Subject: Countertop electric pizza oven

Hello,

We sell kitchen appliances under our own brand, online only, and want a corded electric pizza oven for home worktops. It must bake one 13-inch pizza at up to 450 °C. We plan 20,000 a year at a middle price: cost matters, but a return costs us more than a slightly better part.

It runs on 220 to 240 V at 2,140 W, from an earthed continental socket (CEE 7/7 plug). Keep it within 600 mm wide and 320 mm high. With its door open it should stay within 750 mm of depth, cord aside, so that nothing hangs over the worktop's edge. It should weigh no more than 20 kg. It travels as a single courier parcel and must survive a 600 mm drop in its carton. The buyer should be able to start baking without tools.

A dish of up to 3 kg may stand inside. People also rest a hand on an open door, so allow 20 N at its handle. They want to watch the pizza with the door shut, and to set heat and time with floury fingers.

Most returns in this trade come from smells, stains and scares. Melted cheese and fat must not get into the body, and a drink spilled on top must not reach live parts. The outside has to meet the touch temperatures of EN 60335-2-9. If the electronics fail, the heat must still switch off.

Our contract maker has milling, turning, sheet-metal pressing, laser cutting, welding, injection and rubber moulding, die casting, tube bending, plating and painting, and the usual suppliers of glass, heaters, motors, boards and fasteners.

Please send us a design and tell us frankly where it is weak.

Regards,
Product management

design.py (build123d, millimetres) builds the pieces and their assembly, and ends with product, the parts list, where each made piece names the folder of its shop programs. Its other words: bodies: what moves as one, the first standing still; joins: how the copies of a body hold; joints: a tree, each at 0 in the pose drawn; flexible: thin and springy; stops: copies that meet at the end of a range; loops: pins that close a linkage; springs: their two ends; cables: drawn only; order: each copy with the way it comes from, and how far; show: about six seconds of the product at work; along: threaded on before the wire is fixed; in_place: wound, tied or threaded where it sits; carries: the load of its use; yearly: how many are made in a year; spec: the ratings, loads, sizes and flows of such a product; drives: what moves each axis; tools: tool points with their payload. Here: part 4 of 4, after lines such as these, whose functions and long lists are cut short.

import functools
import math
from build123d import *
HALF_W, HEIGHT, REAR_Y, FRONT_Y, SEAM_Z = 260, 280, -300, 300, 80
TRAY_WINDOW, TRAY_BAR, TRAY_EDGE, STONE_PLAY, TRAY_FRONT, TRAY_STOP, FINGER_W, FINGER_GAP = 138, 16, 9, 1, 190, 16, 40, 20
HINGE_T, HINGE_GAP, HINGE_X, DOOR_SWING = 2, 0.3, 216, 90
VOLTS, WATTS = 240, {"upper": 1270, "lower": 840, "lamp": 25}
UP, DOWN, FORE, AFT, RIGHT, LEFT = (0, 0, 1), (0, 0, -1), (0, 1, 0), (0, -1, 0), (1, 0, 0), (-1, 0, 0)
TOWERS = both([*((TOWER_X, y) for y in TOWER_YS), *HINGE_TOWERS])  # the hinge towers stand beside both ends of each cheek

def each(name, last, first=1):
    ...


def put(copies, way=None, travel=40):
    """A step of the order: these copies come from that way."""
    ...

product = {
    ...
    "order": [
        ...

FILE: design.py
        # The cord is threaded through the base's hole and wired with the oven on its side; it slides back as the base closes, and the split bush then clamps it.
        put("Plug-1", UP), put("@oven", UP, 80), put(each("Chassis screw", len(TOWERS)), DOWN, 60), put("Cord bush-1", AFT),
        *({"put": [loose], "path": [[0, 0, lift], [0, 380, 0]]} for loose, lift in (("Stone tray-1", 2), ("Stone-1", TRAY_EDGE + 2))),
        put("@door", FORE, 340), {"put": ["Ring lug-4"], "path": [[8, 0, 0], [0, -30, 0], [60, 0, 0]]},
        put(each("Rail screw", 2), RIGHT, 60), put(each("Rail screw", 4, 3), LEFT, 60),
        put(each("Door spring", 2), UP, 180),  # each is hooked into its link and stretched to the hinge plate's eye
        put("@hood", UP, 220), put(each("Hood screw", 6), DOWN, 60),
    ],
    "show": [
        {"move": {"heat dial": 270}, "seconds": 0.8},
        {"light": True, "seconds": 0.3},
        {"move": {"right fan": 1440, "left fan": 1440, "time dial": -200}, "seconds": 1.2, "steady": True},
        {"move": {"door": DOOR_SWING, "right fan": 3240, "left fan": 3240}, "seconds": 1.5},
        {"move": {"right fan": 4320, "left fan": 4320}, "seconds": 0.9, "steady": True},
        {"move": {"door": 0, "right fan": 5760, "left fan": 5760}, "seconds": 1.3},
    ],
    "spec": {
        "size": [2 * HALF_W, FRONT_Y - REAR_Y, HEIGHT],
        "grams": 17200,
        "volts": VOLTS,
        "watts": 2140,
        "hot": {"Upper element-1": 780, "Lower element-1": 700},
        "loads": [{"on": "Stone-1", "newtons": 30, "way": DOWN}],
    },
}
